We sell palletising and machine-tending cells to small factories from a catalogue, and customers ask for a longer arm.
We need a six-axis collaborative robot arm for our existing pedestal and control box.

1. Payload 20 kg, with its centre up to 150 mm straight out from the tool face. Reach 1,854 mm, from the shoulder axis to the last axis.
2. Shoulder and elbow turn at 100°/s or faster, wrist axes at 150°/s. Every axis turns at least 140° each way.
3. It returns to a taught point within ±0.2 mm.
4. Mass at most 90 kg, so that our small hoist can place it.
5. The pedestal plate is 270 mm across, with six M10 threads on a 210 mm circle and two 8 mm pins 200 mm apart, midway between bolts.
6. Tools fit ISO 9409-1-50-7-M6 and plug into an eight-pin M8 socket giving 24 V at 1.5 A. The operator guides the arm by hand from a button near the tool.
7. One cable with an M23 hybrid plug brings 48 V (1,000 W lasting, 60 A for a second), EtherCAT and a second 48 V line that the stop circuit opens. The arm must then hold its position.
8. IP54, 0 to 45 °C. None of the arm's own cables may run outside, but customers need places to clip air hoses.
9. People work beside it, so contact must stay within ISO/TS 15066.
10. A dealer's fitter must be able to change any joint drive on site with hand tools, without opening a gear.
11. We build 1,000 a year and aim at €9,000 each for parts and labour. We are a turning and milling shop with an assembly hall and buy in all other work. No single tool may cost more than €40,000.

# The design

### What 20 kg asks at full stretch

I split the reach into an upper arm of 1,000 mm, a forearm of 716 mm and a wrist step of 138 mm, which makes 1,854 mm. The tool face stands 120 mm from the J5 axis, so the load's centre is 270 mm from it. With the wrist turned the worst way, that centre is √(138² + 270²) = 303 mm from J4, 1,019 mm from J3 and 2,019 mm from J2.

The payload then asks 20 × 9.81 × 2.019 = 396 N m of J2, 200 of J3 and 59 of J4. The arm's own weight adds about 360, 100 and 5 N m, estimates to confirm by weighing. I design for 760, 300 and 64 N m. J5 sees 20 × 9.81 × 0.27 = 53 N m. J6 lifts nothing when the load is centred, and J1 only accelerates.

Play matters as much as torque. One arc-minute at J2 moves the tool 1,854 × 0.00029 = 0.54 mm, well past the ±0.2 mm allowed. That rules out ordinary planetary gears.

### One joint pattern in three sizes

Six different joints would suit each load best, but would multiply tools and spare parts. One size throughout fails on weight. Gear, motor and brake weigh 5.4 kg in the shoulder size and 0.9 kg in the wrist size. Three large sets at the wrist would add 13 kg at 1.7 m, or about 220 N m, and take J2 past its 815 N m rating.

I settle on one pattern in three sizes: two shoulder joints of Ø184, one elbow of Ø146 and three wrist joints of Ø114. Each is a T-shaped housing with the drive in its barrel and a neighbouring link on its branch. A compact wrist with three crossing axes would need its own gears and housings, so the wrist uses three equal modules.

### Letting the forearm fold past

If both tubes lay in one plane, they would still overlap some 170 mm from the elbow axis at the 140° asked. I set the forearm 193 mm to the side of the upper arm, joined by a cast bend. The wrist steps back toward the upper arm and would meet it if folded flat. J3 therefore stops at 160°, where the J4 axis is still 716 × sin 20° = 245 mm from the upper arm's centreline.

### Drive, brake and bearing at each axis

Every joint has a strain wave gear, a frameless 48 V motor on a hollow shaft, a crossed roller bearing and a spring-applied brake.

- **J1 and J2:** size 45, 160:1. The motor gives 8.2 × 160 × 0.8 = 1,050 N m, so the gear sets the rating of 815 N m, with 1,147 at peak. The brake holds 8 × 160 = 1,280 N m.
- **J3:** size 40, 160:1, rated 350 and 647 at peak. The motor gives 397 N m and the brake holds 640.
- **J4 to J6:** size 25, 100:1, rated 70 and 157 at peak. The motor gives 80 N m and the brake holds 100.

At J1, tilting by 760 N m across the bearing's 123 mm pitch circle makes a couple of 6.2 kN. Its moment rating must be confirmed with the bearing's maker.

The shoulder's output flange is held by sixteen M6 screws on a 162 mm circle. At 10 kN each and a friction of 0.15 they carry 16 × 10 × 0.15 × 81 = 1,940 N m, above the gear's peak. Shoulder and elbow flanges are C45 steel; the wrist's are 7075 aluminium to save weight far out.

Each joint has an incremental ring on the motor and an absolute 19-bit ring on the output. One count at J2 is 0.02 mm at full reach. Contact is sensed from motor current and these two rings. A torque sensor in each joint would feel lighter touches, but six of them work against the price.

### Castings for housings and tubes

A shoulder housing milled from solid would start as a 184 × 198 × 219 mm block of 21 kg, mostly turned to chips. High-pressure dies would strain the tool limit and can't hold the sand cores that these hollow shapes need. At 1,000 arms a year I choose gravity die castings in A356, with sand cores for housings, tubes and bend. Only seats, faces and holes are machined.

An extruded arm tube would need separate ends, joined and trued. The cast tube includes its flanges, hose-clip pads and taper. At the upper arm's root, Ø149 with a 6 mm wall, 760 N m gives 8 MPa against a fatigue strength of about 60 for A356-T6, so stiffness governs. The tube's tip tilts by about 0.001 rad, roughly 1 mm at the tool. This sag repeats, so it costs absolute accuracy more than repeatability.

The tool flange is machined nearly all over, so it is turned from 6061 bar without a casting tool. Cap rings are moulded in PC-ABS.

### Wires through the middle

A steel tube runs through each gear and motor, with a bore of 27, 22 or 15.5 mm. The supply and bus wires are tied at both its ends and twist between the ties. In the wrist, 139 mm of free length takes ±175°; an outer wire 2.4 mm from the centre then lies at only 3° to the axis.

Eight finished harness sections join the six drive boards and the tool board. The first carries 21 A over two contacts a pole, 10.5 A each against 11.5 allowed; the one-second surge of 30 A each and the contacts' heat at 45 °C are still to be tested. The stop line alone feeds the brake coils and the gate drivers. When it opens, the motors lose torque and the springs close every brake.

Each drive board sits under its joint's cap, with an aluminium plate taking the bridge's heat to lugs in the housing.

### Building it and parting it again

Each drive unit is assembled, greased and run in on the bench. Its flange is screwed to the neighbouring link, the housing is lowered over it, and eight screws reached from the cap's end hold the two together. With cap, board and heat plate off, these screws part the arm there and the gear stays shut.

At the tube tips, the empty housing is screwed on from inside before its drive goes in. At the roots the neighbouring piece is already closed off by its drive, so those screws go in from outside and a silicone band covers them.

Lip seals close the turning seams and O-rings the caps. J1 and J2 have perforated caps over filter membranes.

### Check against the brief

- **Payload and reach:** reach met at 1,854 mm. That the gears bear the payload isn't shown yet: J2 takes 760 of 815 N m, J3 300 of 350, J4 64 of 70, and the thin margins at J2 and J4 rest on estimated arm weights. These must be worked out piece by piece; if they come out higher, tubes or housings must get lighter. The bearings' moment ratings are still to be confirmed. With the load 200 mm out, J4 would need about 73 N m, so 150 mm is a real limit.
- **Speed:** the gearing allows 120 and 180°/s. Under load it is to be tested, because the shoulder motor's own voltage reaches about 44 V at full speed on a 48 V supply. At full stretch J2 has only some 390 N m left to accelerate upward.
- **Travel:** met joint by joint, ±160° at J3 and ±175° elsewhere, but not in every pose: the controller must keep the wrist and tool off both tubes and the arm off its pedestal. The limits are in software; there are no hard stops.
- **Repeatability:** to be tested.
- **Mass:** met, 80 kg by estimate against 90 allowed.
- **Pedestal and tool face:** met; the foot is 240 mm across on the 270 mm plate, with six M10 bolt holes on 210 mm and pin seats 200 mm apart, and the tool face has seven M6 threads on 50 mm.
- **Tool supply and guiding button:** provided; supply to be tested under load.
- **Power:** one M23 hybrid socket in the foot takes both 48 V lines and EtherCAT; its pinout must be matched to your cable. Consumption is to be tested over a customer's cycle. Lifting at J2 with 760 N m and 100°/s takes 760 × 1.75 / 0.8 = 1.7 kW before the motor's own losses, which only the short-term supply covers, so the controller must slow any such lift that outlasts its one second.
- **Holding after a stop:** brake torque suffices at every axis (1,280 N m against 760 at J2, 640 against 300 at J3, 100 against 64 at J4); the drop while they close is to be tested.
- **IP54 and temperature:** to be tested, as is the life of the twisting wires.
- **Cables and hoses:** met; the arm's wires run inside and each tube has two M4 clip points.
- **Contact limits:** missed at full speed, to be tested at lower ones. Gear friction hides light touches from the current measurement. At full stretch 100°/s moves the load's centre at 2.019 × 1.75 = 3.5 m/s, so the load alone carries ½ × 20 × 3.5² = 120 J, where ISO/TS 15066 allows a blow of a few joules. Each arm must therefore come with two safety laser scanners of 270° each, which aren't in the model yet. They stand on the floor on opposite sides of the pedestal, see all round it where the floor is clear and are wired to the control box, which slows the arm, by the time anyone comes within reach, to a safely monitored speed at which measured blows and clamping stay within the limits. Pallets and machines can hide a way in from them, so each cell must have such a way fenced off or watched by a further scanner. Before the arm is released for work beside people, that speed and the distance at which slowing must begin are to be measured, and the control box's safe inputs and speed monitoring confirmed.
- **Joint change:** the layout allows it with the gear shut; to be tried on site, since J1's lower cable tie is reached only through the foot, with the arm off its pedestal.
- **Volume and tooling limit:** the processes suit 1,000 a year; tools not costed.
- **Price:** not costed. Three joint sizes, cast links and sensing without torque sensors serve it; the laser scanners add to it.

design.py (build123d, millimetres) builds the pieces and their assembly, and ends with product, the parts list, where each made piece names the folder of its shop programs. Its other words: bodies: what moves as one, the first standing still; joins: how the copies of a body hold; joints: a tree, each at 0 in the pose drawn; couples: gears, screws, belts and cables; order: each copy with the way it comes from, and how far; show: about six seconds of the product at work; stands: false if it is held, hung or bolted down; mounted: what a wall, door or bench holds; yearly: how many are made in a year; spec: the ratings, loads, sizes and flows of such a product; drives: what moves each axis; tools: tool points with their payload; unit: two parts of one bought reducer or screw; harnesses: wires and cables with their ends, holds and runs, cut to length; tolerances: datums, sizes and fits that matter, by piece. Part 1 of 3:

FILE: design.py
"""Six-axis collaborative arm, 20 kg at 1854 mm: six joint modules of one pattern in three sizes, and two cast tubes."""

import functools
import math
from dataclasses import dataclass
from typing import NamedTuple

from build123d import *


class Screws(NamedTuple):
    """A circle of n places for socket screws M m x length; the first stands at the angle start. only: the places that are taken, if not all."""
    pcd: float
    n: int
    m: float
    length: float
    start: float = 0
    only: tuple = ()

    def angles(self):
        return [self.start + 360 * k / self.n for k in self.only or range(self.n)]

    def spots(self):
        return [polar(self.pcd / 2, angle) for angle in self.angles()]


class Seat(NamedTuple):
    """A face that a flange is screwed to: pilot bore, tapped circles, their depth, and the dowel's radius and angle."""
    pilot: float
    pilot_depth: float
    circles: tuple = ()
    thread: float = 0
    dowel: tuple = ()


def polar(r, angle, *z):
    return (r * math.cos(math.radians(angle)), r * math.sin(math.radians(angle)), *z)


# ---------------------------------------------------------------- axes
SHOULDER_HEIGHT, UPPER_ARM, FOREARM, WRIST_OFFSET, TOOL_REACH = 215, 1000, 716, 166, 120
UPPER_ARM_RISE, FOREARM_RISE = 40, 29.5
TRAVEL, ELBOW_TRAVEL = 175, 160  # each way from mid-travel
PAYLOAD_KG = 20

# ---------------------------------------------------------------- standards
PITCH = {2: 0.4, 2.5: 0.45, 3: 0.5, 4: 0.7, 5: 0.8, 6: 1, 8: 1.25, 10: 1.5, 12: 1.75}
CLEAR = {2: 2.4, 2.5: 2.9, 3: 3.4, 4: 4.5, 5: 5.5, 6: 6.6, 8: 9, 10: 11, 12: 13}
HEAD = {2: 3.8, 2.5: 4.5, 3: 5.5, 4: 7, 5: 8.5, 6: 10, 8: 13, 10: 16, 12: 18}  # ISO 4762; the head is as high as the thread is thick
KEY = {2: 1.5, 2.5: 2, 3: 2.5, 4: 3, 5: 4, 6: 5, 8: 6, 10: 8, 12: 10}
SINK = 0.5  # a counterbore is this much deeper than its head, and twice this wider
DOWEL_D, DOWEL_L, DOWEL_IN, DOWEL_TIGHT, DOWEL_SLIP = 4, 10, 6, 3.98, 4.1  # pressed into one piece, free in the other
LEAD_IN, EDGE_BREAK = 0.5, 0.3  # chamfer on seats, spigots and cast rims; on other cut edges that a hand meets
CORE_R = 3  # inside corners of the castings
PLAY, FIT = 0.04, 0.01  # taken off a bonded seat; off a spigot inside a drive unit
TIGHT, TUBE_TIGHT = 0.012, 0.03  # added to a ground bearing seat; taken off the cable tube's seat
PILOT_PLAY = 0.1  # taken off the spigots between two links

# ---------------------------------------------------------------- common to all joints
SEAM = 0.6  # running gap between two links
MARK_D, MARK_L, MARK_DEEP = 2, 3, 0.7  # zero marks at the seams
MOUTH_L = 12  # thick rim that takes the cap screws
SEAL_W, TUBE_SEAL_W, RIM_SEAL_H = 4, 7, 3  # lip seals
BEARING_W, BEARING_BOSS, WAVE_H = 7, 3, 1.5  # shaft bearings, the wall round them, the fitted height of their wave washer
WAVE_W, WAVE_PLAY = 3, 0.5  # the washer's strip, and its play in the bearing's seat
CAM_RELIEF, COLLAR_RELIEF = 0.5, 1  # the front plate stands back from the wave generator, and from the rotor's collar
BEARING_LAND, BEARING_LEAD = 2, 1.5  # the brake's hold on the rear bearing; the carrier's bore ahead of it
STOP_W, STOP_T, STOP_GROOVE, STOP_LAND, STOP_ROOM = 2.05, 0.85, (0.65, 0.95), 1.3, 0.2  # its locating ring and groove to ISO 464; room round the opened ring
SNAP_W, SNAP_T, SNAP_GROOVE, END_FLOAT = 2.3, 1.5, (0.5, 1.6), 0.1  # snap ring behind the rear shaft bearing, and the play of its outer ring
CAP_CORD, SQUEEZE = 2, 0.8  # the cap's O-ring, and the share of the cord that its gland leaves
CAP_GLAND, CAP_LEAD, CAP_LEAD_ANGLE, PRY_NOTCH = 4.3, 1.5, 20, (8, 1.5, 0.8)
REGISTER, NOSE = 2, 1.5  # depth of the pilots in a drive unit; wall and length of the spigots in the gear
MOUNT_PLACES, CARRIER_PLACES, LUG_PLACES = (1, 2, 3, 5, 6, 8, 9, 10), (0, 4, 7, 11), (2, 6, 9, 10)  # of twelve; uneven, so that all fits one way only
SPOT_FACE, LUG_H, LUG_NOSE, KEY_HOLE = 1, 10, 3, 6
SHIM_T = 0.15  # friction shim under the flexspline's boss
AIR_GAP, WINDING_RIM = 0.6, 3  # motors
CAM_WEB, CAM_THREAD = 5, 8.5
RING_T, RING_W, RING_GAP, RING_CUP, RING_FLOOR, RING_HUB = 1.5, 8, 1, 4, 1, (3, 3.2)  # encoder rings
HEAD_T, HEAD_W, HEAD_SINK, TAIL_W, TAIL_LIP = 3, 13, 1.5, 4, 1  # read head and tail bearing in the encoder plate
ENCODER_SCREW, SET_SCREW = (2, 6), (2, 3)
GROMMET_LIP, GROMMET_L = 0.8, 5
SHEET_T, TAB_W, TAB_H, TAB_OFF, TAB_ROOT = 2, 7, 10, 3.5, 9.5  # sheet pieces, and their tab that the harness is tied to
TAB_HEAD, TAB_TIE = (9, 2), 6.5  # keeps the tie from walking off; the tie's height
BRACKET_HOLES, BRACKET_END, BRACKET_W, BRACKET_SCREW = (22, 30), 34.5, 12, (3, 6)
SPACER_D, SPACER_H, BOARD_T, BOARD_SCREW = 6, 4, 1.6, (3, 16)
PILLAR_AF, PILLAR_STUD = 5.5, 6
LEAD_ANGLE, BRAKE_LEAD_ANGLE = 166, 120  # where the leads leave motor and brake
CAP_T, VENT_T, FILTER_T, LEDGE, RING_WALL, RING_SPIGOT = 2, 2.5, 0.5, 4.5, 2, 5.5
VENT_PITCH, VENT_ROWS, VENT_HOLE = 6.7, 9, 4.2
VENT_RIM_ROWS, VENT_RIM_N, VENT_RIM_HOLE = (67, 72), 84, 3


@dataclass(eq=False)
class Size:
    """One size of joint module. Its axis is z, from the seam at z = 0 toward the cap; the branch points along +x."""
    name: str
    d: float  # housing
    front: float  # seam to the branch's axis
    back: float  # branch's axis to the cap
    branch: float  # joint's axis to the branch's face
    blend: float
    wall: float
    mouth: float
    seat: Seat  # on the branch
    seat_t: float
    tip_screws: Screws | None  # from inside the branch into an arm tube
    ring_d: float  # cap ring
    ring_h: float
    cap_d: float
    cap_screws: Screws
    o_ring: float  # free bore; it is stretched on
    ledge_t: float  # the housing's ledge, which the drive unit is screwed to
    mount_screws: Screws
    lug_w: float  # lugs for the heat plate and the board
    flange_d: float  # output flange
    flange_t: float
    spigot: tuple  # diameter, length
    flange_screws: Screws
    dowel: tuple
    hub_screws: Screws
    roller: tuple  # crossed roller bearing: outside, pitch circle, width, roller
    roller_flange: float  # on its outer ring, for the gear screws
    gear: int  # strain wave size: pitch circle in tenths of an inch
    ratio: int
    spline: tuple  # circular spline: outside, width
    boss: tuple  # flexspline's boss: outside, thickness
    case: tuple  # gear case: bore, length
    clamp_t: float
    flex_screws: Screws
    gear_screws: Screws
    cam_screws: Screws
    plate_d: float  # front plate
    plate_t: float
    tube: tuple  # cable tube: outside, wall
    tail_d: float  # its bearing
    shaft_d: float
    bearing_d: float
    wave: tuple  # its wave washer: thickness, waves, free height
    seal: tuple  # shaft seal: track, outside
    tube_seal_d: float
    motor: tuple  # stator outside, stator bore, rotor bore, stack, end winding
    carrier_wall: float
    carrier_t: float
    floor_t: float
    lead_slot: float  # way out for the motor's leads
    carrier_screw: tuple
    brake: tuple  # outside, height
    brake_screws: Screws
    pillars: Screws
    board_d: float
    pad: tuple  # gap pad between the bridge and the heat plate; the board presses 0.5 into it
    pad_y: float
    motor_nm: float
    brake_nm: float
    rated: float  # N m at the joint: within the motor's torque at 80% and the gear's limit for the mean load
    peak: float  # the gear's limit at start and stop
    speed: float
    key_start: float | None = None  # where the gear overhangs the flange screws, holes through it let the key in
    tube_tight: float = TUBE_TIGHT  # more in an aluminium flange, whose seat widens as it warms

    def __post_init__(self):
        self.length = self.front + self.back
        self.branch_d = self.d - 1
        self.cup_d = 2.54 * self.gear
        self.tube_bore = self.tube[0] - 2 * self.tube[1]
        self.stator_d, self.gap_d, self.rotor_bore, self.stack, self.winding = self.motor
        self.carrier_d = self.stator_d + 2 * self.carrier_wall
        self.coil_room = (self.bearing_d + 2 * BEARING_BOSS, self.stator_d - 2 * WINDING_RIM + 2)
        self.ledge_bore = self.carrier_d + 1
        self.plate_h = CAM_RELIEF + SEAL_W + WAVE_H + BEARING_W
        self.plate_boss = self.plate_h - COLLAR_RELIEF
        self.wave_d = self.bearing_d - WAVE_PLAY
        self.wave_bore = self.wave_d - 2 * WAVE_W
        self.flats, self.head_d = self.shaft_d - 2, self.shaft_d + 2 * HEAD_W
        self.cap_spigot = self.mouth - 0.5
        self.gland_d = self.cap_spigot + 2 * SQUEEZE * CAP_CORD
        self.carrier_screws = Screws(self.mount_screws.pcd, self.mount_screws.n, *self.carrier_screw, self.mount_screws.start, CARRIER_PLACES)
        self.ring_screws, self.head_screws = Screws(self.cam_screws.pcd, 3, *ENCODER_SCREW, 90), Screws(self.head_d - 5, 3, *ENCODER_SCREW, 90)
        self.board_screws = Screws(self.board_d - 8, 12, *BOARD_SCREW, 0, LUG_PLACES)
        self.key_holes = [] if self.key_start is None else self.flange_screws._replace(start=self.key_start).spots()
        # stations along the axis
        self.z_roller = self.flange_t - 1
        self.z_flex = self.z_roller + self.roller[2] - 1 + SHIM_T
        self.z_case = self.z_roller + self.roller[2] + self.roller_flange
        self.z_spline = self.z_case + self.case[1]
        self.z_plate = self.z_spline + self.spline[1]
        self.z_shaft = self.z_plate - 0.5 - REGISTER
        self.z_tube_seal = self.z_shaft - CAM_WEB - self.cam_screws.m - SINK
        self.z_bearing = self.z_plate + self.plate_h - BEARING_W
        self.z_carrier = self.z_plate + self.plate_t
        self.z_ledge = self.z_carrier + self.carrier_t
        self.z_mount = self.z_ledge + self.ledge_t
        self.z_stack = max(self.z_carrier + REGISTER, self.z_plate + self.plate_h + 1) + 0.5
        self.z_floor = self.z_stack + self.stack + self.winding + 1
        self.z_brake = self.z_floor + self.floor_t
        self.z_rear = self.z_brake - BEARING_W
        self.z_stop = self.z_brake - STOP_LAND - STOP_T
        self.z_ring = self.z_brake + self.brake[1] + RING_GAP
        self.z_tail = self.z_ring - RING_CUP
        self.z_head = self.z_ring + RING_T + RING_GAP
        self.z_encoder = self.z_head + HEAD_T - HEAD_SINK
        self.z_tube = (2 - self.spigot[1], self.z_head + HEAD_T + TAIL_W)
        self.z_heat = self.z_tube[1] + TAIL_LIP + 1
        self.z_board = self.z_heat + SHEET_T + SPACER_H


SHOULDER = Size(
    "Shoulder", d=184, front=115, back=104, branch=106, blend=14, ring_d=189, ring_h=9, cap_d=152, cap_screws=Screws(174, 4, 3, 8, 50),
    wall=6, mouth=164, o_ring=160, seat=Seat(140, 12, (Screws(162, 16, 6, 20),), 14, (81, 11.25)), seat_t=20, tip_screws=None,
    ledge_t=14, mount_screws=Screws(141, 12, 10, 35, 15, MOUNT_PLACES), lug_w=16,
    flange_d=172, flange_t=8, spigot=(140, 11), flange_screws=Screws(162, 16, 6, 20), dowel=(81, 11.25), hub_screws=Screws(90, 8, 10, 20, 22.5),
    roller=(150, 123, 28, 11), roller_flange=12, gear=45, ratio=160, spline=(155, 19), boss=(72, 5), case=(122, 18), clamp_t=4,
    flex_screws=Screws(54, 8, 12, 25), gear_screws=Screws(140, 12, 8, 55), cam_screws=Screws(38, 6, 4, 12),
    plate_d=156, plate_t=16, tube=(30, 1.5), tail_d=37, shaft_d=50, bearing_d=65, wave=(0.6, 4, 3.4), seal=(45, 52), tube_seal_d=47, motor=(115, 87, 72, 50, 6.5),
    carrier_wall=4, carrier_t=6, floor_t=7, lead_slot=20, carrier_screw=(6, 16), brake=(102, 19), brake_screws=Screws(91, 3, 4, 20, 105),
    pillars=Screws(112, 4, 3, 8, 60), board_d=160, pad=(44, 28, 4.5), pad_y=-42, motor_nm=8.2, brake_nm=8, rated=815, peak=1147, speed=120)
ELBOW = Size(
    "Elbow", d=146, front=95, back=84, branch=86, blend=12, ring_d=149, ring_h=7, cap_d=125, cap_screws=Screws(137, 4, 3, 8, 65),
    wall=5, mouth=128, o_ring=125, seat=Seat(96, 6, dowel=(56, 0)), seat_t=12, tip_screws=Screws(112, 8, 8, 25, 22.5),
    ledge_t=12, mount_screws=Screws(115, 12, 6, 30, 15, MOUNT_PLACES), lug_w=11,
    flange_d=134, flange_t=7, spigot=(104, 8), flange_screws=Screws(120, 12, 5, 16, 15), key_start=5, dowel=(60, 0), hub_screws=Screws(62, 8, 8, 16, 22.5),
    roller=(110, 86, 23, 8), roller_flange=10, gear=40, ratio=160, spline=(132, 17), boss=(64, 4), case=(108, 19), clamp_t=3,
    flex_screws=Screws(48, 8, 10, 20), gear_screws=Screws(120, 12, 6, 50, 25), cam_screws=Screws(32, 6, 3, 12),
    plate_d=133, plate_t=13, tube=(25, 1.5), tail_d=32, shaft_d=40, bearing_d=52, wave=(0.5, 4, 3.1), seal=(38, 47), tube_seal_d=40, motor=(85, 63, 51, 30, 5.5),
    carrier_wall=3.5, carrier_t=6, floor_t=6, lead_slot=12, carrier_screw=(3, 12), brake=(74, 14), brake_screws=Screws(65, 3, 3, 16, 105),
    pillars=Screws(83, 4, 3, 8, 60), board_d=124, pad=(34, 18, 4.5), pad_y=-30, motor_nm=3.1, brake_nm=4, rated=350, peak=647, speed=120)
WRIST = Size(
    "Wrist", d=114, front=73, back=60, branch=65, blend=7, ring_d=116, ring_h=5, cap_d=95, cap_screws=Screws(106, 4, 2.5, 8, 45),
    wall=4.5, mouth=98, o_ring=96, seat=Seat(78, 6, (Screws(94, 12, 4, 12),), 8.2, (45.5, 7.5)), seat_t=13, tip_screws=Screws(88, 8, 5, 20, 22.5),
    ledge_t=5, mount_screws=Screws(87, 12, 5, 16, 15, MOUNT_PLACES), lug_w=9,
    flange_d=102, flange_t=5, spigot=(78, 5), flange_screws=Screws(94, 12, 4, 12), dowel=(45.5, 7.5), hub_screws=Screws(43, 8, 5, 12, 22.5),
    roller=(85, 60, 17, 5), roller_flange=0, gear=25, ratio=100, spline=(85, 10), boss=(40, 3), case=(68, 22), clamp_t=2,
    flex_screws=Screws(30, 8, 6, 16), gear_screws=Screws(75, 12, 4, 45), cam_screws=Screws(23, 4, 2.5, 12),
    plate_d=96, plate_t=8, tube=(17, 0.75), tube_tight=0.05, tail_d=23, shaft_d=30, bearing_d=42, wave=(0.6, 3, 2.9), seal=(28, 35), tube_seal_d=30, motor=(70, 51, 40, 14, 5),
    carrier_wall=3, carrier_t=3.5, floor_t=5, lead_slot=10, carrier_screw=(2.5, 8), brake=(58, 12), brake_screws=Screws(51, 3, 2.5, 12, 105),
    pillars=Screws(67, 4, 3, 8, 60), board_d=96, pad=(34, 14, 4.5), pad_y=-22, motor_nm=1, brake_nm=1, rated=70, peak=157, speed=180)
SIZES = (SHOULDER, ELBOW, WRIST)

# ---------------------------------------------------------------- base
BASE_D, BASE_H, BASE_RIM, BASE_NECK = 240, SHOULDER_HEIGHT - SHOULDER.front, 18, 9
BASE_TURN = 60  # its socket, on +x, stands at the back
FOOT_BOLTS = Screws(210, 6, 10, 30, 30)
POCKET_FLOOR, POCKET_BACK, POCKET_NOSE, POCKET_FLARE = 14, 11, 20, 38
WASHER_SEAT = (21, 1)  # spot face for an ISO 7089 M10 washer
BASE_ROOM = (176, 166)  # inside, at the foot and under the top flange
BASE_PLUG, BASE_PLUG_SINK, BASE_PLUG_OVER = (180, 12), 1, 0.6  # the end cap that seals the foot, and the oversize of its rubber jacket
FOOT_PIN, FOOT_SLOT, FOOT_PIN_SPAN, FOOT_PIN_DEEP = 8, 13, 200, 9
INLET_Z, INLET_X, INLET_FACE, INLET_HOLE, INLET_OUT = 42, 100, 50, 27, 22  # M23 hybrid socket; the bus's plug passes its hole
INLET_FLANGE, INLET_SCREWS = (35, 3), Screws(40, 4, 3, 10, 45)

# ---------------------------------------------------------------- elbow bend and arm tubes
BEND_D, BEND_R, BEND_OUT = 140, 78, 112
BEND_IN = SHOULDER.branch + SHOULDER.front - ELBOW.front + WRIST.front + WRIST.branch - WRIST_OFFSET
BEND_WALL, BEND_FLANGE = 5, 16
BEND_SEATS = (Seat(ELBOW.spigot[0], 9, (ELBOW.flange_screws,), 10.5, ELBOW.dowel), Seat(112, 6, (Screws(128, 12, 5, 16),), 10.5, (64, 15)))
ARM_SPIGOT, ARM_SPIGOT_WALL = 5, 5
PAD_RISE, PAD_SLOPE, PAD_M, PAD_THREAD = 2, 9, 4, 6  # pads for hose clips
MOUNT, MOUNT_SLOT = (20, 8, 5), (5, 1.8)  # tie mounts inside the tubes
BAND_WALL, BAND_GRIP = 3, 0.02  # a band is moulded this share smaller than the flange that it grips


@dataclass(eq=False)
class Arm:
    """A cast tube along z, from its root's face at z = 0; the pads lie toward -x."""
    length: float
    root_d: float
    waist: tuple  # diameter, place
    tip_d: float
    pads: tuple
    pad: tuple  # length and width of a pad's top
    band: tuple  # diameter, length of its cylinder, whole length
    wall: float
    root: Seat
    root_t: float
    beyond: Size  # the joint at its tip
    tip_t: float
    tip_turn: tuple  # how the next housing's seat faces the tip
    mounts: range  # places of the tie mounts

    def __post_init__(self):
        self.flange_d = self.band[0] - 2 * BAND_WALL
        self.root_screws, self.tip, self.tip_screws = self.root.circles[0], self.beyond.seat, self.beyond.tip_screws
        self.end = Pos(0, 0, self.length) * Rot(*self.tip_turn)
        self.lean = math.degrees(math.atan2(self.root_d - self.waist[0], 2 * self.waist[1]))

    def radius(self, z):
        return (self.root_d + (self.waist[0] - self.root_d) * z / self.waist[1]) / 2


UPPER = Arm(UPPER_ARM - SHOULDER.branch - ELBOW.branch, 149, (130, 660), ELBOW.branch_d, pads=(194, 521), pad=(76, 26), band=(188, 16, 40),
            wall=6, root=SHOULDER.seat, root_t=10, beyond=ELBOW, tip_t=16, tip_turn=(180, 0, 0), mounts=range(60, 641, 145))
FORE = Arm(FOREARM - BEND_OUT - WRIST.branch, 117, (104, 440), WRIST.branch_d, pads=(113, 392), pad=(74, 20), band=(146, 14, 36),
           wall=4, root=BEND_SEATS[1], root_t=8, beyond=WRIST, tip_t=10, tip_turn=(0, 180, 0), mounts=range(40, 431, 130))

# ---------------------------------------------------------------- tool end
TOOL_L = TOOL_REACH - WRIST.front
TOOL_BOSS, TOOL_RECESS, TOOL_HOLES, TOOL_PIN = (63, 6.5), (31.5, 6.2), Screws(50, 8, 6, 8), 6  # ISO 9409-1-50-7-M6
TOOL_LINE, PORT_Z = 14, 27.5  # the fine groove, and button and socket, from the seam
BUTTON_D, BUTTON_H, BUTTON_THREAD = 14, 3, (12, 0.75)
PORT_FACE, PORT_SINK, PORT_L = 15, 0.8, 12
TOOL_SOCKET_THREAD, TOOL_SOCKET_AF, TOOL_SOCKET_H = (10, 0.75), 12, 7  # M8 socket to IEC 61076-2-104
TOOL_SEAT = Seat(WRIST.spigot[0], 34, (WRIST.flange_screws,), 8.5, WRIST.dowel)
TOOL_POSTS, TOOL_POST_THREAD, TOOL_BOARD_D = Screws(50, 4, 3, 12, 67.5), 7.5, 75

UP, DOWN = (Align.CENTER, Align.CENTER, Align.MIN), (Align.CENTER, Align.CENTER, Align.MAX)
FLIP = Rot(180, 0, 0)


# ---------------------------------------------------------------- features
def chamfered(corners):
    """The points (r, z) of a turned outline; a third number on a corner is its chamfer."""
    points = []
    for k, (r, z, *size) in enumerate(corners):
        for other in (corners[k - 1], corners[(k + 1) % len(corners)]) if size else ():
            share = size[0] / math.dist((r, z), other[:2])
            points.append((r + (other[0] - r) * share, z + (other[1] - z) * share))
        points += [] if size else [(r, z)]
    return points


def section(corners):
    with BuildSketch(Plane.XZ) as half:
        with BuildLine():
            Polyline(*chamfered(corners), close=True)
        make_face()
    return half.sketch


def ring_section(bore, outside, z0, z1, edge=0):
    size = (edge,) if edge else ()
    return section([(bore / 2, z0, *size), (outside / 2, z0, *size), (outside / 2, z1, *size), (bore / 2, z1, *size)])


def drill(face, spots, d, depth):
    """Holes into the face that looks along the z of the location."""
    with Locations(*[face * Pos(*spot) for spot in spots]):
        Cylinder(d / 2, depth, align=DOWN, mode=Mode.SUBTRACT)


def core_depth(m, thread):
    return thread + 2 * PITCH[m]


def tap(face, spots, m, thread):
    drill(face, spots, m, thread)
    drill(face, spots, m - PITCH[m], core_depth(m, thread))


def counterbore(face, screws, depth, sink=None):
    drill(face, screws.spots(), CLEAR[screws.m], depth)
    drill(face, screws.spots(), HEAD[screws.m] + 2 * SINK, sink or screws.m + SINK)


def seat_holes(face, seat):
    for circle in seat.circles:
        tap(face, circle.spots(), circle.m, seat.thread)
    drill(face, [polar(*seat.dowel)], DOWEL_TIGHT, DOWEL_IN)
    drill(face, [polar(*seat.dowel)], DOWEL_D - 0.2, DOWEL_IN + 1)


def countersink(face, spots, d, size=EDGE_BREAK):
    with Locations(*[face * Pos(*spot) for spot in spots]):
        Cone(d / 2, d / 2 + size, size, align=DOWN, mode=Mode.SUBTRACT)


def pilot_bore(face, seat):
    drill(face, [(0, 0)], seat.pilot, seat.pilot_depth)
    countersink(face, [(0, 0)], seat.pilot, LEAD_IN)


def mark_spots(d, angles):
    return [polar(d / 2 + MARK_D / 2 - MARK_DEEP, angle) for angle in angles]


def branch_face(s):
    return Pos(s.branch, 0, s.front) * Rot(0, 90, 0)


# ---------------------------------------------------------------- castings
@functools.cache
def housing_skin(s):
    """Barrel and branch with their blend, longer than the housing at all three ends."""
    more = 2 * s.blend
    with BuildPart() as skin:
        with Locations((0, 0, -more)):
            Cylinder(s.d / 2, s.length + 2 * more, align=UP, rotation=(0, 0, 180))
        with Locations((0, 0, s.front)):
            Cylinder(s.branch_d / 2, s.branch + more, align=UP, rotation=(0, 90, 0))
        fillet([edge for edge in skin.edges() if edge.geom_type not in (GeomType.LINE, GeomType.CIRCLE)], s.blend)
    return skin.part


def housing_bores(s):
    """The machined inside. From the seam: rim seal, room for the flange screws. At the ledge: the drive unit's pilot. From the lugs to the cap: the mouth with its O-ring."""
    seal, heads, gland = s.flange_d / 2 + RIM_SEAL_H, (s.flange_screws.pcd + HEAD[s.flange_screws.m]) / 2 + 1, s.gland_d / 2
    z_heads, nose, lead = s.flange_t + s.flange_screws.m + 1.5, s.board_screws.pcd / 2 - LUG_NOSE, CAP_LEAD * math.tan(math.radians(CAP_LEAD_ANGLE))
    front = [(seal + LEAD_IN, SEAM), (seal, SEAM + LEAD_IN), (seal, s.flange_t), (heads, s.flange_t), (heads, z_heads)]
    ledge = [(s.plate_d / 2, s.z_carrier - CORE_R), (s.plate_d / 2, s.z_ledge), (s.ledge_bore / 2, s.z_ledge), (s.ledge_bore / 2, s.z_mount + 2 * SPOT_FACE)]
    mouth = [(nose, s.z_heat - LUG_H - 1), (nose, s.z_heat), (s.mouth / 2, s.z_heat), (s.mouth / 2, s.length - CAP_GLAND), (gland, s.length - CAP_GLAND),
             (gland, s.length - CAP_LEAD), (gland + lead, s.length)]
    return front, ledge, mouth


def ledge_holes(s):
    """The mount screws, and two heads of carrier screws, which key the unit."""
    return s.mount_screws.spots() + s.carrier_screws.spots()[1:3]


def tip_seat(s):
    """The inside of the branch's flange is faced for the heads of the tip screws: its place and diameter."""
    return branch_face(s) * Pos(0, 0, SPOT_FACE - s.seat_t), s.tip_screws.pcd + HEAD[s.tip_screws.m] + 2 * SINK


@functools.cache
def housing_room(s):
    """The cored room in barrel and branch. The ledge crosses it, open toward the branch for the bus, and the lugs stand in it under the mouth."""
    room, floor, top = s.d / 2 - s.wall, s.branch - s.seat_t, s.z_mount + SPOT_FACE
    reach, gap = round(0.44 * s.mount_screws.pcd), round(0.6 * s.ledge_bore)
    with BuildPart() as barrel:
        for z0, z1 in ((-CORE_R, s.z_carrier), (top, s.length - MOUTH_L)):
            with Locations((0, 0, z0)):
                Cylinder(room, z1 - z0, align=UP, rotation=(0, 0, 165))
        fillet(barrel.edges().filter_by(GeomType.CIRCLE), CORE_R - 1)
    with BuildPart() as lug:
        with Locations((s.board_screws.pcd / 2 - LUG_NOSE - 2, 0, s.z_heat - LUG_H)):
            Box(s.d / 4, s.lug_w, s.length - s.z_heat, align=(Align.MIN, Align.CENTER, Align.MIN))
        fillet(lug.edges().filter_by(Axis.X).group_by(Axis.Z)[0], CORE_R - 1)
    with BuildPart() as core:
        with Locations((reach, 0, s.front)):
            Cylinder(room - 1, floor - reach, align=UP, rotation=(0, 90, 0))
            fillet(core.edges().sort_by(Axis.X)[-1], CORE_R)
            Cylinder(s.seat.pilot / 2 - 2, s.branch + 1 - reach, align=UP, rotation=(0, 90, 0))
        with BuildSketch(Plane.YZ) as bore:
            with Locations((0, s.front)):
                Circle(room - 1)
            with Locations((0, (s.z_carrier + top) / 2)):
                Rectangle(s.d, top - s.z_carrier, mode=Mode.SUBTRACT)
                fillet([corner for corner in bore.vertices() if min(abs(corner.Y - z) for z in (s.z_carrier, top)) < 0.01], CORE_R)
                Rectangle(gap, top - s.z_carrier + 2)
        extrude(amount=reach)
        add(barrel.part)
        with Locations(*[Rot(0, 0, angle) for angle in s.board_screws.angles()]):
            add(lug.part, mode=Mode.SUBTRACT)
    return core.part


def make_housing(s):
    with BuildPart() as housing:
        add(housing_skin(s))
        with Locations((s.branch, 0, SEAM)):
            Box(2 * s.d, 2 * s.d, s.length - SEAM, align=(Align.MAX, Align.CENTER, Align.MIN), mode=Mode.INTERSECT)
        add(housing_room(s), mode=Mode.SUBTRACT)
        for bore in housing_bores(s):
            revolve(section([(0, bore[0][1]), *bore, (0, bore[-1][1])]), Axis.Z, mode=Mode.SUBTRACT)
        drill(Pos(0, 0, s.z_mount + SPOT_FACE), ledge_holes(s), HEAD[s.mount_screws.m] + 2, SPOT_FACE)
        drill(Pos(0, 0, s.z_mount), ledge_holes(s), CLEAR[s.mount_screws.m], s.ledge_t)
        drill(Pos(0, 0, s.z_heat), s.board_screws.spots(), s.board_screws.m, LUG_H)
        tap(Pos(0, 0, s.length), s.cap_screws.spots(), s.cap_screws.m, s.cap_screws.length)
        pilot_bore(branch_face(s), s.seat)
        seat_holes(branch_face(s), s.seat)
        if s.tip_screws:
            face, d = tip_seat(s)
            drill(face, [(0, 0)], d, CORE_R)
            drill(branch_face(s), s.tip_screws.spots(), CLEAR[s.tip_screws.m], s.seat_t)
        drill(Pos(0, 0, SEAM) * FLIP, mark_spots(s.d, (0, 180)), MARK_D, MARK_L)
        drill(branch_face(s), mark_spots(s.branch_d, (90, 270)), MARK_D, MARK_L)
    return housing.part


BASE_TOP, INLET = Pos(0, 0, BASE_H), Pos(INLET_X, 0, INLET_Z) * Rot(0, 90, 0)
PLUG_SEAT = Seat(BASE_PLUG[0], BASE_PLUG[1] + BASE_PLUG_SINK)


def bolt_pocket():
    with BuildPart() as pocket:
        for z in (POCKET_FLOOR, BASE_H):
            nose = POCKET_NOSE + (z - POCKET_FLOOR) * math.tan(math.radians(1))
            (x, y), (u, v) = polar(nose, 90 + POCKET_FLARE), polar(2 * POCKET_NOSE, POCKET_FLARE)
            with BuildSketch(Plane.XY.offset(z)):
                with BuildLine():
                    ThreePointArc((x, y), (-nose, 0), (x, -y))
                    Polyline((x, -y), (x + u, -y - v), (x + u, y + v), (x, y))
                make_face()
        loft(ruled=True)
        fillet(pocket.edges().group_by(Axis.Z)[0].sort_by(Axis.X)[:3], CORE_R / 2)
    return pocket.part


def base_casting(stock=0):
    """The flared foot with its bolt pockets, and stock on both faces; 2 degrees of draft."""
    draft, foot, neck, flange = math.tan(math.radians(2)), BASE_D / 2, SHOULDER.d / 2, BASE_H - SHOULDER.seat_t
    eye = SHOULDER.seat.pilot / 2 - 2
    with BuildPart() as base:
        revolve(section([(BASE_ROOM[0] / 2 + stock * draft, -stock), (foot + stock * draft, -stock), (foot - BASE_RIM * draft, BASE_RIM), (neck + BASE_NECK * draft, BASE_H - BASE_NECK),
                         (neck - stock * draft, BASE_H + stock), (eye - stock * draft, BASE_H + stock), (eye + SHOULDER.seat_t * draft, flange), (BASE_ROOM[1] / 2, flange, 4),
                         (BASE_ROOM[0] / 2 - BASE_RIM * draft, BASE_RIM)]), Axis.Z)
        fillet([e for e in base.edges().filter_by(GeomType.CIRCLE) if e.radius > neck and 1 < e.center().Z < BASE_H - 1], 20)
        with PolarLocations(FOOT_BOLTS.pcd / 2 - POCKET_BACK + POCKET_NOSE, FOOT_BOLTS.n, FOOT_BOLTS.start):
            add(bolt_pocket(), mode=Mode.SUBTRACT)
    return base.part


def make_base():
    with BuildPart() as base:
        add(base_casting())
        chamfer([edge for k in (0, -1) for edge in base.faces().sort_by(Axis.Z)[k].outer_wire().edges()], LEAD_IN)
        drill(FLIP, FOOT_BOLTS.spots(), CLEAR[FOOT_BOLTS.m], POCKET_FLOOR)
        countersink(FLIP, FOOT_BOLTS.spots(), CLEAR[FOOT_BOLTS.m])
        drill(Pos(0, 0, POCKET_FLOOR + CORE_R), FOOT_BOLTS.spots(), WASHER_SEAT[0], WASHER_SEAT[1] + CORE_R)
        drill(FLIP, [(FOOT_PIN_SPAN / 2, 0)], FOOT_PIN, FOOT_PIN_DEEP)
        countersink(FLIP, [(FOOT_PIN_SPAN / 2, 0)], FOOT_PIN)
        with BuildSketch():
            with Locations((-FOOT_PIN_SPAN / 2, 0)):
                SlotOverall(FOOT_SLOT, FOOT_PIN)
        extrude(amount=FOOT_PIN_DEEP, mode=Mode.SUBTRACT)
        pilot_bore(FLIP, PLUG_SEAT)
        pilot_bore(BASE_TOP, SHOULDER.seat)
        seat_holes(BASE_TOP, SHOULDER.seat)
        drill(BASE_TOP, mark_spots(SHOULDER.d, (270 - BASE_TURN,)), MARK_D, MARK_L)
        drill(INLET * FLIP, [(0, 0)], INLET_FACE, INLET_OUT)
        chamfer(base.edges(Select.LAST).filter_by(GeomType.BSPLINE), EDGE_BREAK)
        drill(INLET, [(0, 0)], INLET_HOLE, INLET_OUT)
        tap(INLET, INLET_SCREWS.spots(), INLET_SCREWS.m, INLET_SCREWS.length - 2)
    return base.part


BEND_FACES = (Pos(0, 0, 0), Pos(BEND_OUT, 0, -BEND_IN) * Rot(0, 90, 0))


def bend_body(d, short=0):
    """A quarter turn of round section with its two straight legs, which end short of the faces."""
    drop = BEND_IN - BEND_R
    with BuildPart() as body:
        with BuildSketch(Plane.XY.offset(-drop)):
            Circle(d / 2)
        revolve(axis=Axis((BEND_R, 0, -drop), (0, -1, 0)), revolution_arc=90)
        for face, leg in zip(BEND_FACES, (drop, BEND_OUT - BEND_R)):
            with Locations(face * Pos(0, 0, -leg)):
                Cylinder(d / 2, leg - short, align=UP)
    return body.part


def bend_room():
    with BuildPart() as room:
        add(bend_body(BEND_D - 2 * BEND_WALL, BEND_FLANGE))
        fillet(room.faces().filter_by(GeomType.PLANE).edges(), CORE_R)
    return room.part


def bend_skin(stock=0):
    """The bend flares to the elbow housing's size."""
    drop, rim = BEND_IN - BEND_R, ELBOW.branch_d / 2
    with BuildPart() as skin:
        add(bend_body(BEND_D, -stock))
        split(bisect_by=Plane.XY.offset(-drop), keep=Keep.BOTTOM)
        with BuildSketch(Plane.XZ):
            with BuildLine():
                TangentArc((BEND_D / 2, -drop), (rim, -MARK_L), tangent=(0, 1))
                Polyline((rim, -MARK_L), (rim, stock), (0, stock), (0, -drop), (BEND_D / 2, -drop))
            make_face()
        revolve(axis=Axis.Z)
    return skin.part


def make_elbow_bend():
    with BuildPart() as bend:
        add(bend_skin())
        add(bend_room(), mode=Mode.SUBTRACT)
        for face, seat in zip(BEND_FACES, BEND_SEATS):
            drill(face, [(0, 0)], seat.pilot - 4, BEND_FLANGE)
            pilot_bore(face, seat)
            seat_holes(face, seat)
        drill(BEND_FACES[0], mark_spots(ELBOW.branch_d, (0,)), MARK_D, MARK_L)
    return bend.part


def arm_section(a, inset, z0, z1):
    """Half the tube from z0 to z1: a long taper to the waist, then a flare to the tip."""
    waist = (a.waist[0] / 2 - inset, a.waist[1])
    with BuildSketch(Plane.XZ) as half:
        with BuildLine():
            taper = Line((a.root_d / 2 - inset, 0), waist)
            flare = TangentArc(waist, (a.tip_d / 2 - inset, a.length), tangent=taper % 1)
            Polyline(flare @ 1, (0, a.length), (0, 0), taper @ 0)
        make_face()
        with Locations((0, z0)):
            Rectangle(a.root_d, z1 - z0, align=Align.MIN, mode=Mode.INTERSECT)
    return half.sketch


def pad_faces(a):
    return [Pos(-a.radius(z) - PAD_RISE, 0, z) * Rot(0, a.lean - 90, 0) for z in a.pads]


def mount_faces(a):
    """On the inner wall, across from the pads."""
    return [Pos(math.sqrt((a.radius(z) - a.wall) ** 2 - MOUNT[1] ** 2 / 4), 0, z) * Rot(0, -90 - a.lean, 0) for z in a.mounts]


def arm_skin(a):
    with BuildPart() as skin:
        revolve(arm_section(a, 0, 0, a.length), Axis.Z)
        for face in pad_faces(a):
            for down in (0, PAD_SLOPE):
                with BuildSketch(face * Pos(0, 0, -down)):
                    RectangleRounded(a.pad[0] + 4 * down, a.pad[1] + 2 * down, 5 + down)
            loft(ruled=True)
    return skin.part


def arm_room(a):
    """The cored inside, with a boss behind each pad so that its hole stays blind."""
    with BuildPart() as room:
        revolve(arm_section(a, a.wall, a.root_t, a.length - a.tip_t), Axis.Z)
        fillet(room.faces().filter_by(GeomType.PLANE).edges(), CORE_R)
        with Locations(*[face * Pos(0, 0, -PAD_RISE) for face in pad_faces(a)]):
            Cone(PAD_M, 3 * PAD_M, PAD_THREAD + PAD_RISE, align=DOWN, mode=Mode.SUBTRACT)
    return room.part


def make_arm_tube(a):
    root, tip = (a.root.pilot - PILOT_PLAY) / 2, (a.tip.pilot - PILOT_PLAY) / 2
    with BuildPart() as tube:
        add(arm_skin(a))
        revolve(section([(0, -ARM_SPIGOT), (root, -ARM_SPIGOT, LEAD_IN), (root, 0), (a.flange_d / 2, 0), (a.flange_d / 2, a.root_t), (0, a.root_t)]), Axis.Z)
        revolve(section([(0, a.length), (tip, a.length), (tip, a.length + ARM_SPIGOT, LEAD_IN), (0, a.length + ARM_SPIGOT)]), Axis.Z)
        add(arm_room(a), mode=Mode.SUBTRACT)
        for face, seat, screws, t in ((Pos(0, 0, a.root_t), a.root, a.root_screws, a.root_t), (a.end * Pos(0, 0, a.tip_t), a.tip, a.tip_screws, a.tip_t)):
            drill(face, [(0, 0)], seat.pilot - 2 * ARM_SPIGOT_WALL, t + ARM_SPIGOT)
            drill(face, screws.spots(), CLEAR[screws.m] if seat is a.root else screws.m, t)
            drill(face, [polar(*seat.dowel)], DOWEL_SLIP, t)
        for face in pad_faces(a):
            tap(Pos(face.position) * Rot(0, -90, 0) * Pos(0, 0, SINK), [(0, 0)], PAD_M, PAD_THREAD + SINK)
    return tube.part


# ---------------------------------------------------------------- covers
def band_outline(a):
    """Outside from the lower edge up, then inside from the lip down."""
    d, straight, whole = a.band
    lip, grip = a.radius(whole - BAND_WALL) + 0.1, round((1 - BAND_GRIP) * a.flange_d) / 2
    return [(d / 2, 0), (d / 2, straight, 2), (lip + 1.5, whole)], [(lip, whole), (lip, whole - BAND_WALL), (grip, straight), (grip, 0)]


def make_band(a):
    outside, inside = band_outline(a)
    with BuildPart() as band:
        revolve(section(outside + inside), Axis.Z)
    return band.part


def disc_floor(s):
    return s.ring_h - (VENT_T + FILTER_T if s is SHOULDER else CAP_T)


RING_EDGE, RING_SCREW_FLOOR, DISC_PLAY = 1.8, 1.5, 0.5


def ring_groove(s):
    """Cores out the underside of the two larger rings between their screws."""
    inner, outer = s.cap_spigot / 2 + 2, s.d / 2 - 2.5
    roof = lambda r: RING_EDGE - 2.5 + (s.ring_h - RING_EDGE) * (s.ring_d / 2 - r) / (s.ring_d / 2 - s.cap_d / 2 - 1)
    with BuildPart() as groove:
        revolve(section([(inner, 0), (outer, 0), (outer - 0.3, roof(outer)), (inner + 0.3, roof(inner), 0.8)]), Axis.Z)
        with Locations(*s.cap_screws.spots()):
            Cone(5, 5.4, s.ring_h, align=UP, mode=Mode.SUBTRACT)
    return groove.part


def make_cap_ring(s):
    """A step on the spigot takes the O-ring past its lead-in; a blade in two notches under the rim lifts the ring off."""
    rim, recess, spigot, step, floor = s.ring_d / 2, s.cap_d / 2, s.cap_spigot / 2, s.gland_d / 2 - 0.2, disc_floor(s)
    with BuildPart() as ring:
        revolve(section([(rim, 0), (rim, RING_EDGE), (recess + 1, s.ring_h), (recess + 0.05, s.ring_h), (recess, floor), (recess - LEDGE, floor), (recess - LEDGE + 0.1, floor - RING_WALL),
                         (spigot - RING_WALL, floor - RING_WALL, 0.8), (spigot - RING_WALL + 0.3, -RING_SPIGOT), (spigot - 0.5, -RING_SPIGOT), (spigot, -CAP_GLAND), (spigot, -CAP_LEAD),
                         (step, -CAP_LEAD), (step + 0.2, 0)]), Axis.Z)
        with BuildSketch():
            with PolarLocations(s.d / 2 - PRY_NOTCH[1], 2, 90):
                Rectangle(PRY_NOTCH[0], PRY_NOTCH[0], align=(Align.MIN, Align.CENTER))
        extrude(amount=PRY_NOTCH[2], taper=10, mode=Mode.SUBTRACT)
        if s is not WRIST:
            add(ring_groove(s), mode=Mode.SUBTRACT)
        drill(Pos(0, 0, s.ring_h), s.cap_screws.spots(), CLEAR[s.cap_screws.m], s.ring_h)
        with Locations(*[(*spot, RING_SCREW_FLOOR) for spot in s.cap_screws.spots()]):
            Cone(HEAD[s.cap_screws.m] / 2 + 0.25, HEAD[s.cap_screws.m] / 2 + 0.45, s.ring_h, align=UP, mode=Mode.SUBTRACT)
    return ring.part


def make_cap(s):
    rim = (s.cap_d - DISC_PLAY) / 2  # as welded: the ridge that melts into the ring is left off
    with BuildPart() as cap:
        revolve(section([(0, 0), (rim, 0), (rim, CAP_T, 0.3), (0, CAP_T)]), Axis.Z)
    return cap.part


VENT_D = SHOULDER.cap_d - DISC_PLAY


def vent_rows():
    """Radius, number and diameter of the holes in each circle."""
    return [(row * VENT_PITCH, 6 * row or 1, VENT_HOLE) for row in range(VENT_ROWS + 1)] + [(r, VENT_RIM_N, VENT_RIM_HOLE) for r in VENT_RIM_ROWS]


def make_vent_disc():
    holes = [Wire.make_circle(d / 2, Plane(polar(r, 360 * k / n, 0))) for r, n, d in vent_rows() for k in range(n)]
    with BuildPart() as disc:
        extrude(Face(Wire.make_circle(VENT_D / 2), holes), VENT_T)
    return disc.part


TOOL_FACE = Pos(0, 0, -TOOL_L) * Rot(0, 180, 0)
BUTTON, TOOL_PORT = (Pos(0, 0, -PORT_Z) * Rot(turn, 0, 0) * Pos(0, 0, WRIST.d / 2 - PORT_SINK) for turn in (90, -90))


def tool_outline():
    """Outside from the tool face to the seam."""
    boss, body, shoulder = (TOOL_BOSS[0] - 0.02) / 2, WRIST.d / 2, TOOL_BOSS[1] - TOOL_L
    return [(boss, -TOOL_L, LEAD_IN), (boss, shoulder), (body, shoulder, 1), (body, 0, 0.3)]


def make_tool_housing():
    recess, room = TOOL_RECESS[0] / 2, TOOL_SEAT.pilot / 2
    pin, *threads = TOOL_HOLES.spots()
    with BuildPart() as tool:
        revolve(section([(0, TOOL_RECESS[1] - TOOL_L), (recess, TOOL_RECESS[1] - TOOL_L), (recess, -TOOL_L, LEAD_IN), *tool_outline(), (room, 0, LEAD_IN),
                         (room, -TOOL_SEAT.pilot_depth), (0, -TOOL_SEAT.pilot_depth)]), Axis.Z)
        revolve(ring_section(WRIST.d - 0.6, WRIST.d + 1, -TOOL_LINE - 0.5, -TOOL_LINE), Axis.Z, mode=Mode.SUBTRACT)
        tap(TOOL_FACE, threads, TOOL_HOLES.m, TOOL_HOLES.length)
        drill(TOOL_FACE, [pin], TOOL_PIN, TOOL_HOLES.length)
        drill(TOOL_FACE, [pin], TOOL_PIN - 0.2, TOOL_HOLES.length + 1)
        countersink(TOOL_FACE, TOOL_HOLES.spots(), TOOL_HOLES.m)
        seat_holes(Pos(0, 0, 0), TOOL_SEAT)
        tap(Pos(0, 0, -TOOL_SEAT.pilot_depth), TOOL_POSTS.spots(), TOOL_POSTS.m, TOOL_POST_THREAD)
        for port, thread in ((BUTTON, BUTTON_THREAD), (TOOL_PORT, TOOL_SOCKET_THREAD)):
            drill(port * FLIP, [(0, 0)], PORT_FACE, 2 * PORT_SINK)
            drill(port, [(0, 0)], thread[0], PORT_L + 1.5)
            drill(port, [(0, 0)], thread[0] - thread[1], WRIST.d / 2 - room + 1)
    return tool.part


# ---------------------------------------------------------------- made pieces inside a joint
def flange_outline(s):
    """The side toward the next link from the bore outward, then the side toward the bearing from the rim inward. The cable tube is pressed in down to a web."""
    bore, seat, spigot, rim, recess = s.tube_bore / 2, (s.tube[0] - s.tube_tight) / 2, (s.spigot[0] - PILOT_PLAY) / 2, s.flange_d / 2, s.roller[1] / 2 - 0.5
    grommet, face = s.tube[0] / 2 + 0.5, -s.spigot[1]
    return ([(bore, face + 1), (grommet, face + 1), (grommet, face), (spigot, face, LEAD_IN), (spigot, 0), (rim, 0)],
            [(rim, s.flange_t, LEAD_IN), (recess, s.flange_t, 0.3), (recess, s.z_roller), (seat, s.z_roller, 0.3), (seat, s.z_tube[0]), (bore, s.z_tube[0])])


def make_output_flange(s):
    outer, inner = flange_outline(s)
    face = Pos(0, 0, -s.spigot[1]) * FLIP
    with BuildPart() as flange:
        revolve(section(outer + inner), Axis.Z)
        drill(Pos(0, 0, s.flange_t), s.flange_screws.spots(), CLEAR[s.flange_screws.m], s.flange_t)
        drill(Pos(0, 0, s.flange_t), [polar(*s.dowel)], DOWEL_SLIP, s.flange_t)
        counterbore(face, s.hub_screws, s.spigot[1] + s.flange_t)
        tap(face, [(x, 0) for x in BRACKET_HOLES], *BRACKET_SCREW)
    return flange.part


def make_cable_tube(s):
    length, bore, outside = s.z_tube[1] - s.z_tube[0], s.tube_bore / 2, s.tube[0] / 2
    with BuildPart() as tube:
        revolve(section([(bore, 0), (outside, 0, 0.4), (outside, length, 0.4), (bore, length)]), Axis.Z)
    return tube.part


def key_holes(s, top, depth):
    if s.key_holes:
        drill(Pos(0, 0, top), s.key_holes, KEY_HOLE, depth)


def make_gear_case(s):
    """One bore centres both the output bearing and the circular spline."""
    bore, length = s.case
    with BuildPart() as case:
        revolve(ring_section(bore, s.spline[0], 0, length, 0.3), Axis.Z)
        drill(Pos(0, 0, length), s.gear_screws.spots(), CLEAR[s.gear_screws.m], length)
        key_holes(s, length, length)
    return case.part


@functools.cache
def tie_tab():
    """A strip that runs in along x, turns up beside the axis and ends in a wider head."""
    knee = TAB_OFF + 2 * SHEET_T
    with BuildPart() as tab:
        with BuildSketch(Plane.XZ):
            with BuildLine():
                Polyline((knee, 0), (TAB_ROOT, 0), (TAB_ROOT, SHEET_T), (knee, SHEET_T))
                CenterArc((knee, 2 * SHEET_T), SHEET_T, 180, 90)
                CenterArc((knee, 2 * SHEET_T), 2 * SHEET_T, 180, 90)
                Polyline((TAB_OFF + SHEET_T, 2 * SHEET_T), (TAB_OFF + SHEET_T, TAB_H), (TAB_OFF, TAB_H), (TAB_OFF, 2 * SHEET_T))
            make_face()
        extrude(amount=TAB_W / 2, both=True)
        with Locations((TAB_OFF + SHEET_T / 2, 0, TAB_H)):
            Box(SHEET_T, *TAB_HEAD, align=DOWN)
    return tab.part


def make_cable_bracket():
    with BuildPart() as bracket:
        add(tie_tab())
        with Locations((TAB_ROOT, 0, 0)):
            Box(BRACKET_END - TAB_ROOT, BRACKET_W, SHEET_T, align=(Align.MIN, Align.CENTER, Align.MIN))
        drill(Pos(0, 0, SHEET_T), [(x, 0) for x in BRACKET_HOLES], CLEAR[BRACKET_SCREW[0]], SHEET_T)
    return bracket.part


def make_clamp_ring(s):
    with BuildPart() as ring:
        revolve(ring_section(s.tube[0] + 2, s.boss[0], 0, s.clamp_t), Axis.Z)
        drill(Pos(0, 0, s.clamp_t), s.flex_screws.spots(), CLEAR[s.flex_screws.m], s.clamp_t)
    return ring.part


def plate_outline(s):
    """From the gear's side: the spigot for the circular spline; the rim and the spigot for the carrier; then back through the seats of bearing and seal."""
    nose, rim, spigot, bearing, seal = (s.case[0] - FIT) / 2, s.plate_d / 2, (s.stator_d + PLAY - FIT) / 2, s.bearing_d / 2, s.seal[1] / 2
    shoulder = s.plate_h - BEARING_W - WAVE_H
    return ([(nose - NOSE, CAM_RELIEF), (nose - NOSE, -NOSE), (nose, -NOSE, 0.3), (nose, 0), (rim, 0, LEAD_IN)],
            [(rim, s.plate_t, LEAD_IN), (spigot, s.plate_t), (spigot, s.plate_t + REGISTER, LEAD_IN)],
            [(bearing, s.plate_boss, LEAD_IN), (bearing, shoulder), (seal, shoulder, 0.3), (seal, CAM_RELIEF)])


def plate_floor(s):
    return s.z_stack - s.winding - 1 - s.z_plate


def make_front_plate(s):
    gear_side, motor_side, bore = plate_outline(s)
    boss, coil, top = s.coil_room[0] / 2, s.coil_room[1] / 2, Pos(0, 0, s.plate_t)
    with BuildPart() as plate:
        revolve(section([*gear_side, *motor_side, (coil, s.plate_t + REGISTER), (coil, plate_floor(s)), (boss, plate_floor(s)), (boss, s.plate_boss), *bore]), Axis.Z)
        counterbore(top * Pos(0, 0, REGISTER), s.gear_screws, s.plate_t + REGISTER, REGISTER + s.gear_screws.m + SINK)
        for screws in (s.mount_screws, s.carrier_screws):
            drill(top, screws.spots(), screws.m, s.plate_t)
        key_holes(s, s.plate_t, s.plate_t)
    return plate.part


def shaft_outline(s):
    """Outside from the front end to the rotor's collar, and on from there to the tail; z = 0 is the front end. The bearing passes free over the seal's track."""
    track, seat, step, collar, rotor = s.seal[0] / 2, (s.shaft_d + TIGHT) / 2, s.shaft_d / 2 + 1.5, s.rotor_bore / 2 + 1.5, (s.rotor_bore - PLAY) / 2
    hub, shoulder, rear = (s.shaft_d - PLAY) / 2, s.z_bearing + BEARING_W, s.z_stack + s.stack + 0.5
    front = [(track, s.z_shaft, LEAD_IN), (track, s.z_bearing - 0.5), (seat, s.z_bearing - 0.5, LEAD_IN), (seat, shoulder), (step, shoulder), (step, shoulder + 0.5), (collar, shoulder + 0.5)]
    back = [(collar, s.z_stack), (rotor, s.z_stack), (rotor, rear, LEAD_IN), (step, rear), (step, s.z_rear), (seat, s.z_rear), (seat, s.z_brake + 0.2), (hub, s.z_brake + SNAP_T), (hub, s.z_tail, 0.3)]
    return [[(r, z - s.z_shaft, *size) for r, z, *size in part] for part in (front, back)]

def make_motor_shaft(s):
    front, back = shaft_outline(s)
    length, bore, groove = back[-1][1], s.tube[0] / 2 + 0.5, s.z_brake - s.z_shaft
    with BuildPart() as shaft:
        revolve(section([(bore, 0), *front, *back, (bore, length)]), Axis.Z)
        revolve(ring_section(s.shaft_d - 2 * SNAP_GROOVE[0], s.shaft_d + 1, groove, groove + SNAP_GROOVE[1]), Axis.Z, mode=Mode.SUBTRACT)
        with Locations((0, 0, groove + SNAP_GROOVE[1])):
            with PolarLocations(s.flats / 2, 2):
                Box(s.shaft_d, s.shaft_d, length, align=(Align.MIN, Align.CENTER, Align.MIN), mode=Mode.SUBTRACT)
        tap(FLIP, s.cam_screws.spots(), s.cam_screws.m, CAM_THREAD)
        tap(Pos(0, 0, length), s.ring_screws.spots(), *ENCODER_SCREW)
    return shaft.part


def carrier_outline(s):
    """Inside from the open end to the bearing's boss, the bearing's seat and the locating ring's recess, then outside from the floor to the flange; z = 0 is the flange's face."""
    stator, coil, bearing, rim = (s.stator_d + PLAY) / 2, s.coil_room[1] / 2, s.bearing_d / 2, (s.plate_d - PLAY) / 2
    shoulder, boss, stop, end = (z - s.z_carrier for z in (s.z_stack + s.stack, s.z_rear - END_FLOAT - BEARING_LEAD, s.z_stop - END_FLOAT, s.z_brake))
    recess = bearing + STOP_W + STOP_ROOM
    return ([(stator, 0, LEAD_IN), (stator, shoulder), (coil, shoulder), (coil, boss)], [(bearing, boss, 2 * LEAD_IN), (bearing, stop), (recess, stop), (recess, end)],
            [(s.carrier_d / 2, end, 0.3), (s.carrier_d / 2, s.carrier_t), (rim, s.carrier_t, 2 * LEAD_IN), (rim, 0, 0.3)])


def lead_radius(s):
    return s.stator_d / 2 - WINDING_RIM - 2


def lead_slot(s):
    with BuildSketch() as slot:
        SlotCenterPoint(polar(s.carrier_d / 2, LEAD_ANGLE), polar(lead_radius(s), LEAD_ANGLE), s.lead_slot)
    return slot.sketch


def make_motor_carrier(s):
    """The rear bearing locates the shaft: its outer ring is held by the locating ring and the brake, its inner ring by the shoulder and the snap ring."""
    inside, seat, outside = carrier_outline(s)
    end = Pos(0, 0, s.z_brake - s.z_carrier)
    with BuildPart() as carrier:
        revolve(section(inside + seat + outside), Axis.Z)
        revolve(ring_section(*s.coil_room, seat[0][1], s.z_floor - s.z_carrier), Axis.Z, mode=Mode.SUBTRACT)
        for screws in (s.mount_screws, s.carrier_screws):
            drill(Pos(0, 0, s.carrier_t), screws.spots(), CLEAR[screws.m], s.carrier_t)
        key_holes(s, s.carrier_t, s.carrier_t)
        drill(end, s.brake_screws.spots(), s.brake_screws.m, s.floor_t)
        tap(end, s.pillars.spots(), s.pillars.m, PILLAR_STUD + 1)
        extrude(end * lead_slot(s), -s.floor_t - 1, mode=Mode.SUBTRACT)
    return carrier.part


def encoder_plate_outline(s):
    """Inside from the underside up, then the rim. The read head's recess and the tail bearing's seat are bored together, so that the head stays true to the output ring."""
    head, bearing, rim, seat = s.head_d / 2, s.tail_d / 2, s.pillars.pcd / 2 + NOTCH_GAP, HEAD_SINK + TAIL_W
    return ([(head, 0, 0.3), (head, HEAD_SINK), (bearing, HEAD_SINK, 0.3), (bearing, seat), (bearing - 0.8, seat), (bearing - 0.8, seat + TAIL_LIP)],
            [(rim, seat + TAIL_LIP, 0.3), (rim, 0, 2 * LEAD_IN)])


def make_encoder_plate(s):
    """The unit's leads lie in its slot while they pass the housing's ledge."""
    inside, rim = encoder_plate_outline(s)
    t = rim[0][1]
    with BuildPart() as plate:
        revolve(section(inside + rim), Axis.Z)
        counterbore(Pos(0, 0, t), s.pillars, t)
        drill(Pos(0, 0, t), s.head_screws.spots(), s.head_screws.m, t)
        extrude(lead_slot(s), t, mode=Mode.SUBTRACT)
    return plate.part


BOARD_EYE, BOARD_NOTCH, NOTCH_GAP, BOARD_HOLE = 20, 16, 4.5, 3.2
NOTCH_ANGLES = {"bus": 330, "motor": 150, "encoder": 240}  # the leads come up outside three of the pillars


def notched_disc(s):
    with BuildSketch() as disc:
        Circle(s.board_d / 2)
        with Locations(*[Rot(0, 0, angle) for angle in NOTCH_ANGLES.values()]):
            with Locations((s.pillars.pcd / 2 + NOTCH_GAP, 0)):
                RectangleRounded(s.board_d / 2, BOARD_NOTCH, 3, align=(Align.MIN, Align.CENTER), mode=Mode.SUBTRACT)
    return disc.sketch


def plate_eye(s):
    return s.tube[0] / 2 + 4.5


def make_heat_plate(s):
    """It takes the bridge's heat to the housing's lugs, two of which lie beside the pad, and touches neither motor nor encoder."""
    with BuildPart() as plate:
        extrude(notched_disc(s), SHEET_T)
        with BuildSketch():
            Circle(plate_eye(s))
            with Locations((0, -TAB_ROOT)):
                Rectangle(s.d, s.d, align=(Align.CENTER, Align.MAX), mode=Mode.SUBTRACT)
        extrude(amount=SHEET_T, mode=Mode.SUBTRACT)
        add(tie_tab(), rotation=(0, 0, -90))
        drill(Pos(0, 0, SHEET_T), s.board_screws.spots(), CLEAR[s.board_screws.m], SHEET_T)
    return plate.part


SAFE = "+48V_SAFE"  # feeds brakes and gate drivers, and nothing in the arm can feed it back
BUS_PINS = {"Micro-Fit 2x4": {1: "+48V", 5: "GND", 2: "PE", 6: SAFE, 3: "TXP", 7: "TXN", 4: "RXP", 8: "RXN"},
            "Mini-Fit 2x5": {1: "+48V", 2: "+48V", 6: "GND", 7: "GND", 3: "PE", 8: SAFE, 4: "TXP", 9: "TXN", 5: "RXP", 10: "RXN"}}
FUSED = "+48V_WRIST"  # the rail behind the fuse on the elbow's board
MOTOR_PINS = {6: "PHASE_U", 5: "PHASE_V", 4: "PHASE_W", 3: "PHASE_U", 2: "PHASE_V", 1: "PHASE_W"}
BRAKE_PINS = {1: "VSAFE", 2: "BRAKE"}
ENCODER_PINS = {1: "+3V3", 2: "GND", 3: "ENC_CLK", 4: "ENC_DATA", 5: "ENC_A", 6: "ENC_B"}
TOOL_PINS = {1: "AI0", 2: "AI1", 3: "DI0", 4: "DI1", 5: "+24V", 6: "DO0", 7: "DO1", 8: "GND"}
BUTTON_PINS = {1: "BUTTON", 2: "GND", 3: "+24V", 4: "LAMP"}
BUS_AMPS = {SHOULDER: (7, 14), ELBOW: (4, 3), WRIST: (1, 3)}  # mean current of the joint itself, and of all beyond it
# The sockets on the boards: kind, the middle of the mouth, and the way it faces.
SOCKETS = {
    SHOULDER: {"tube": ("Mini-Fit 2x5", (0, 40), 270), "bus": ("Mini-Fit 2x5", (53, 6), 270), "motor": ("Mega-Fit 2x3", (-53, -6), 90), "encoder": ("JST GH 6", (-45, -44), 270),
               "brake": ("JST PH 2", (-40, 46), 180)},
    ELBOW: {"tube": ("Micro-Fit 2x4", (0, 32), 270), "bus": ("Mini-Fit 2x5", (40, 6), 270), "motor": ("Mini-Fit 2x3", (-43, -5), 90), "encoder": ("JST GH 6", (-37, -35), 270),
            "brake": ("JST PH 2", (-29, 38), 180)},
    WRIST: {"tube": ("Micro-Fit 2x4", (0, 27), 270), "bus": ("Micro-Fit 2x4", (34, 4), 270), "motor": ("Micro-Fit 2x3", (-35, -4), 90), "encoder": ("JST GH 6", (-29, -25), 270),
            "brake": ("JST PH 2", (-22, 31), 180)}}
PEG_D = 3  # the sockets' pegs: behind the mouth, and to its side
PEGS = {"Micro-Fit 2x3": [(4.65, 0)], "Micro-Fit 2x4": [(4.65, -2.35), (4.65, 2.35)], "Mini-Fit 2x3": [(6.65, -4.2), (6.65, 4.2)],
        "Mini-Fit 2x5": [(6.65, -8.4), (6.65, 8.4)], "Mega-Fit 2x3": [(8.65, -5.7), (8.65, 5.7)]}
TOOL_SOCKETS = {"tube": ("Micro-Fit 2x4", polar(19, 202.5), 22.5), "port": ("JST PH 8", (-5, 23), 90), "button": ("JST GH 4", (2, -20), 270)}


def peg_holes(sockets):
    return [tuple((Pos(*mouth) * Rot(0, 0, facing) * Pos(-back, side)).position)[:2] for kind, mouth, facing in sockets.values() for back, side in PEGS.get(kind, ())]


def drive_board_outline(s):
    """The bus's plug passes its eye."""
    with BuildSketch() as outline:
        add(notched_disc(s))
        Circle(max(BOARD_EYE, s.tube_bore) / 2, mode=Mode.SUBTRACT)
    return outline.sketch


def make_drive_board(s):
    with BuildPart() as board:
        extrude(drive_board_outline(s), BOARD_T)
        drill(Pos(0, 0, BOARD_T), s.board_screws.spots(), BOARD_HOLE, BOARD_T)
        drill(Pos(0, 0, BOARD_T), peg_holes(SOCKETS[s]), PEG_D, BOARD_T)
    return board.part
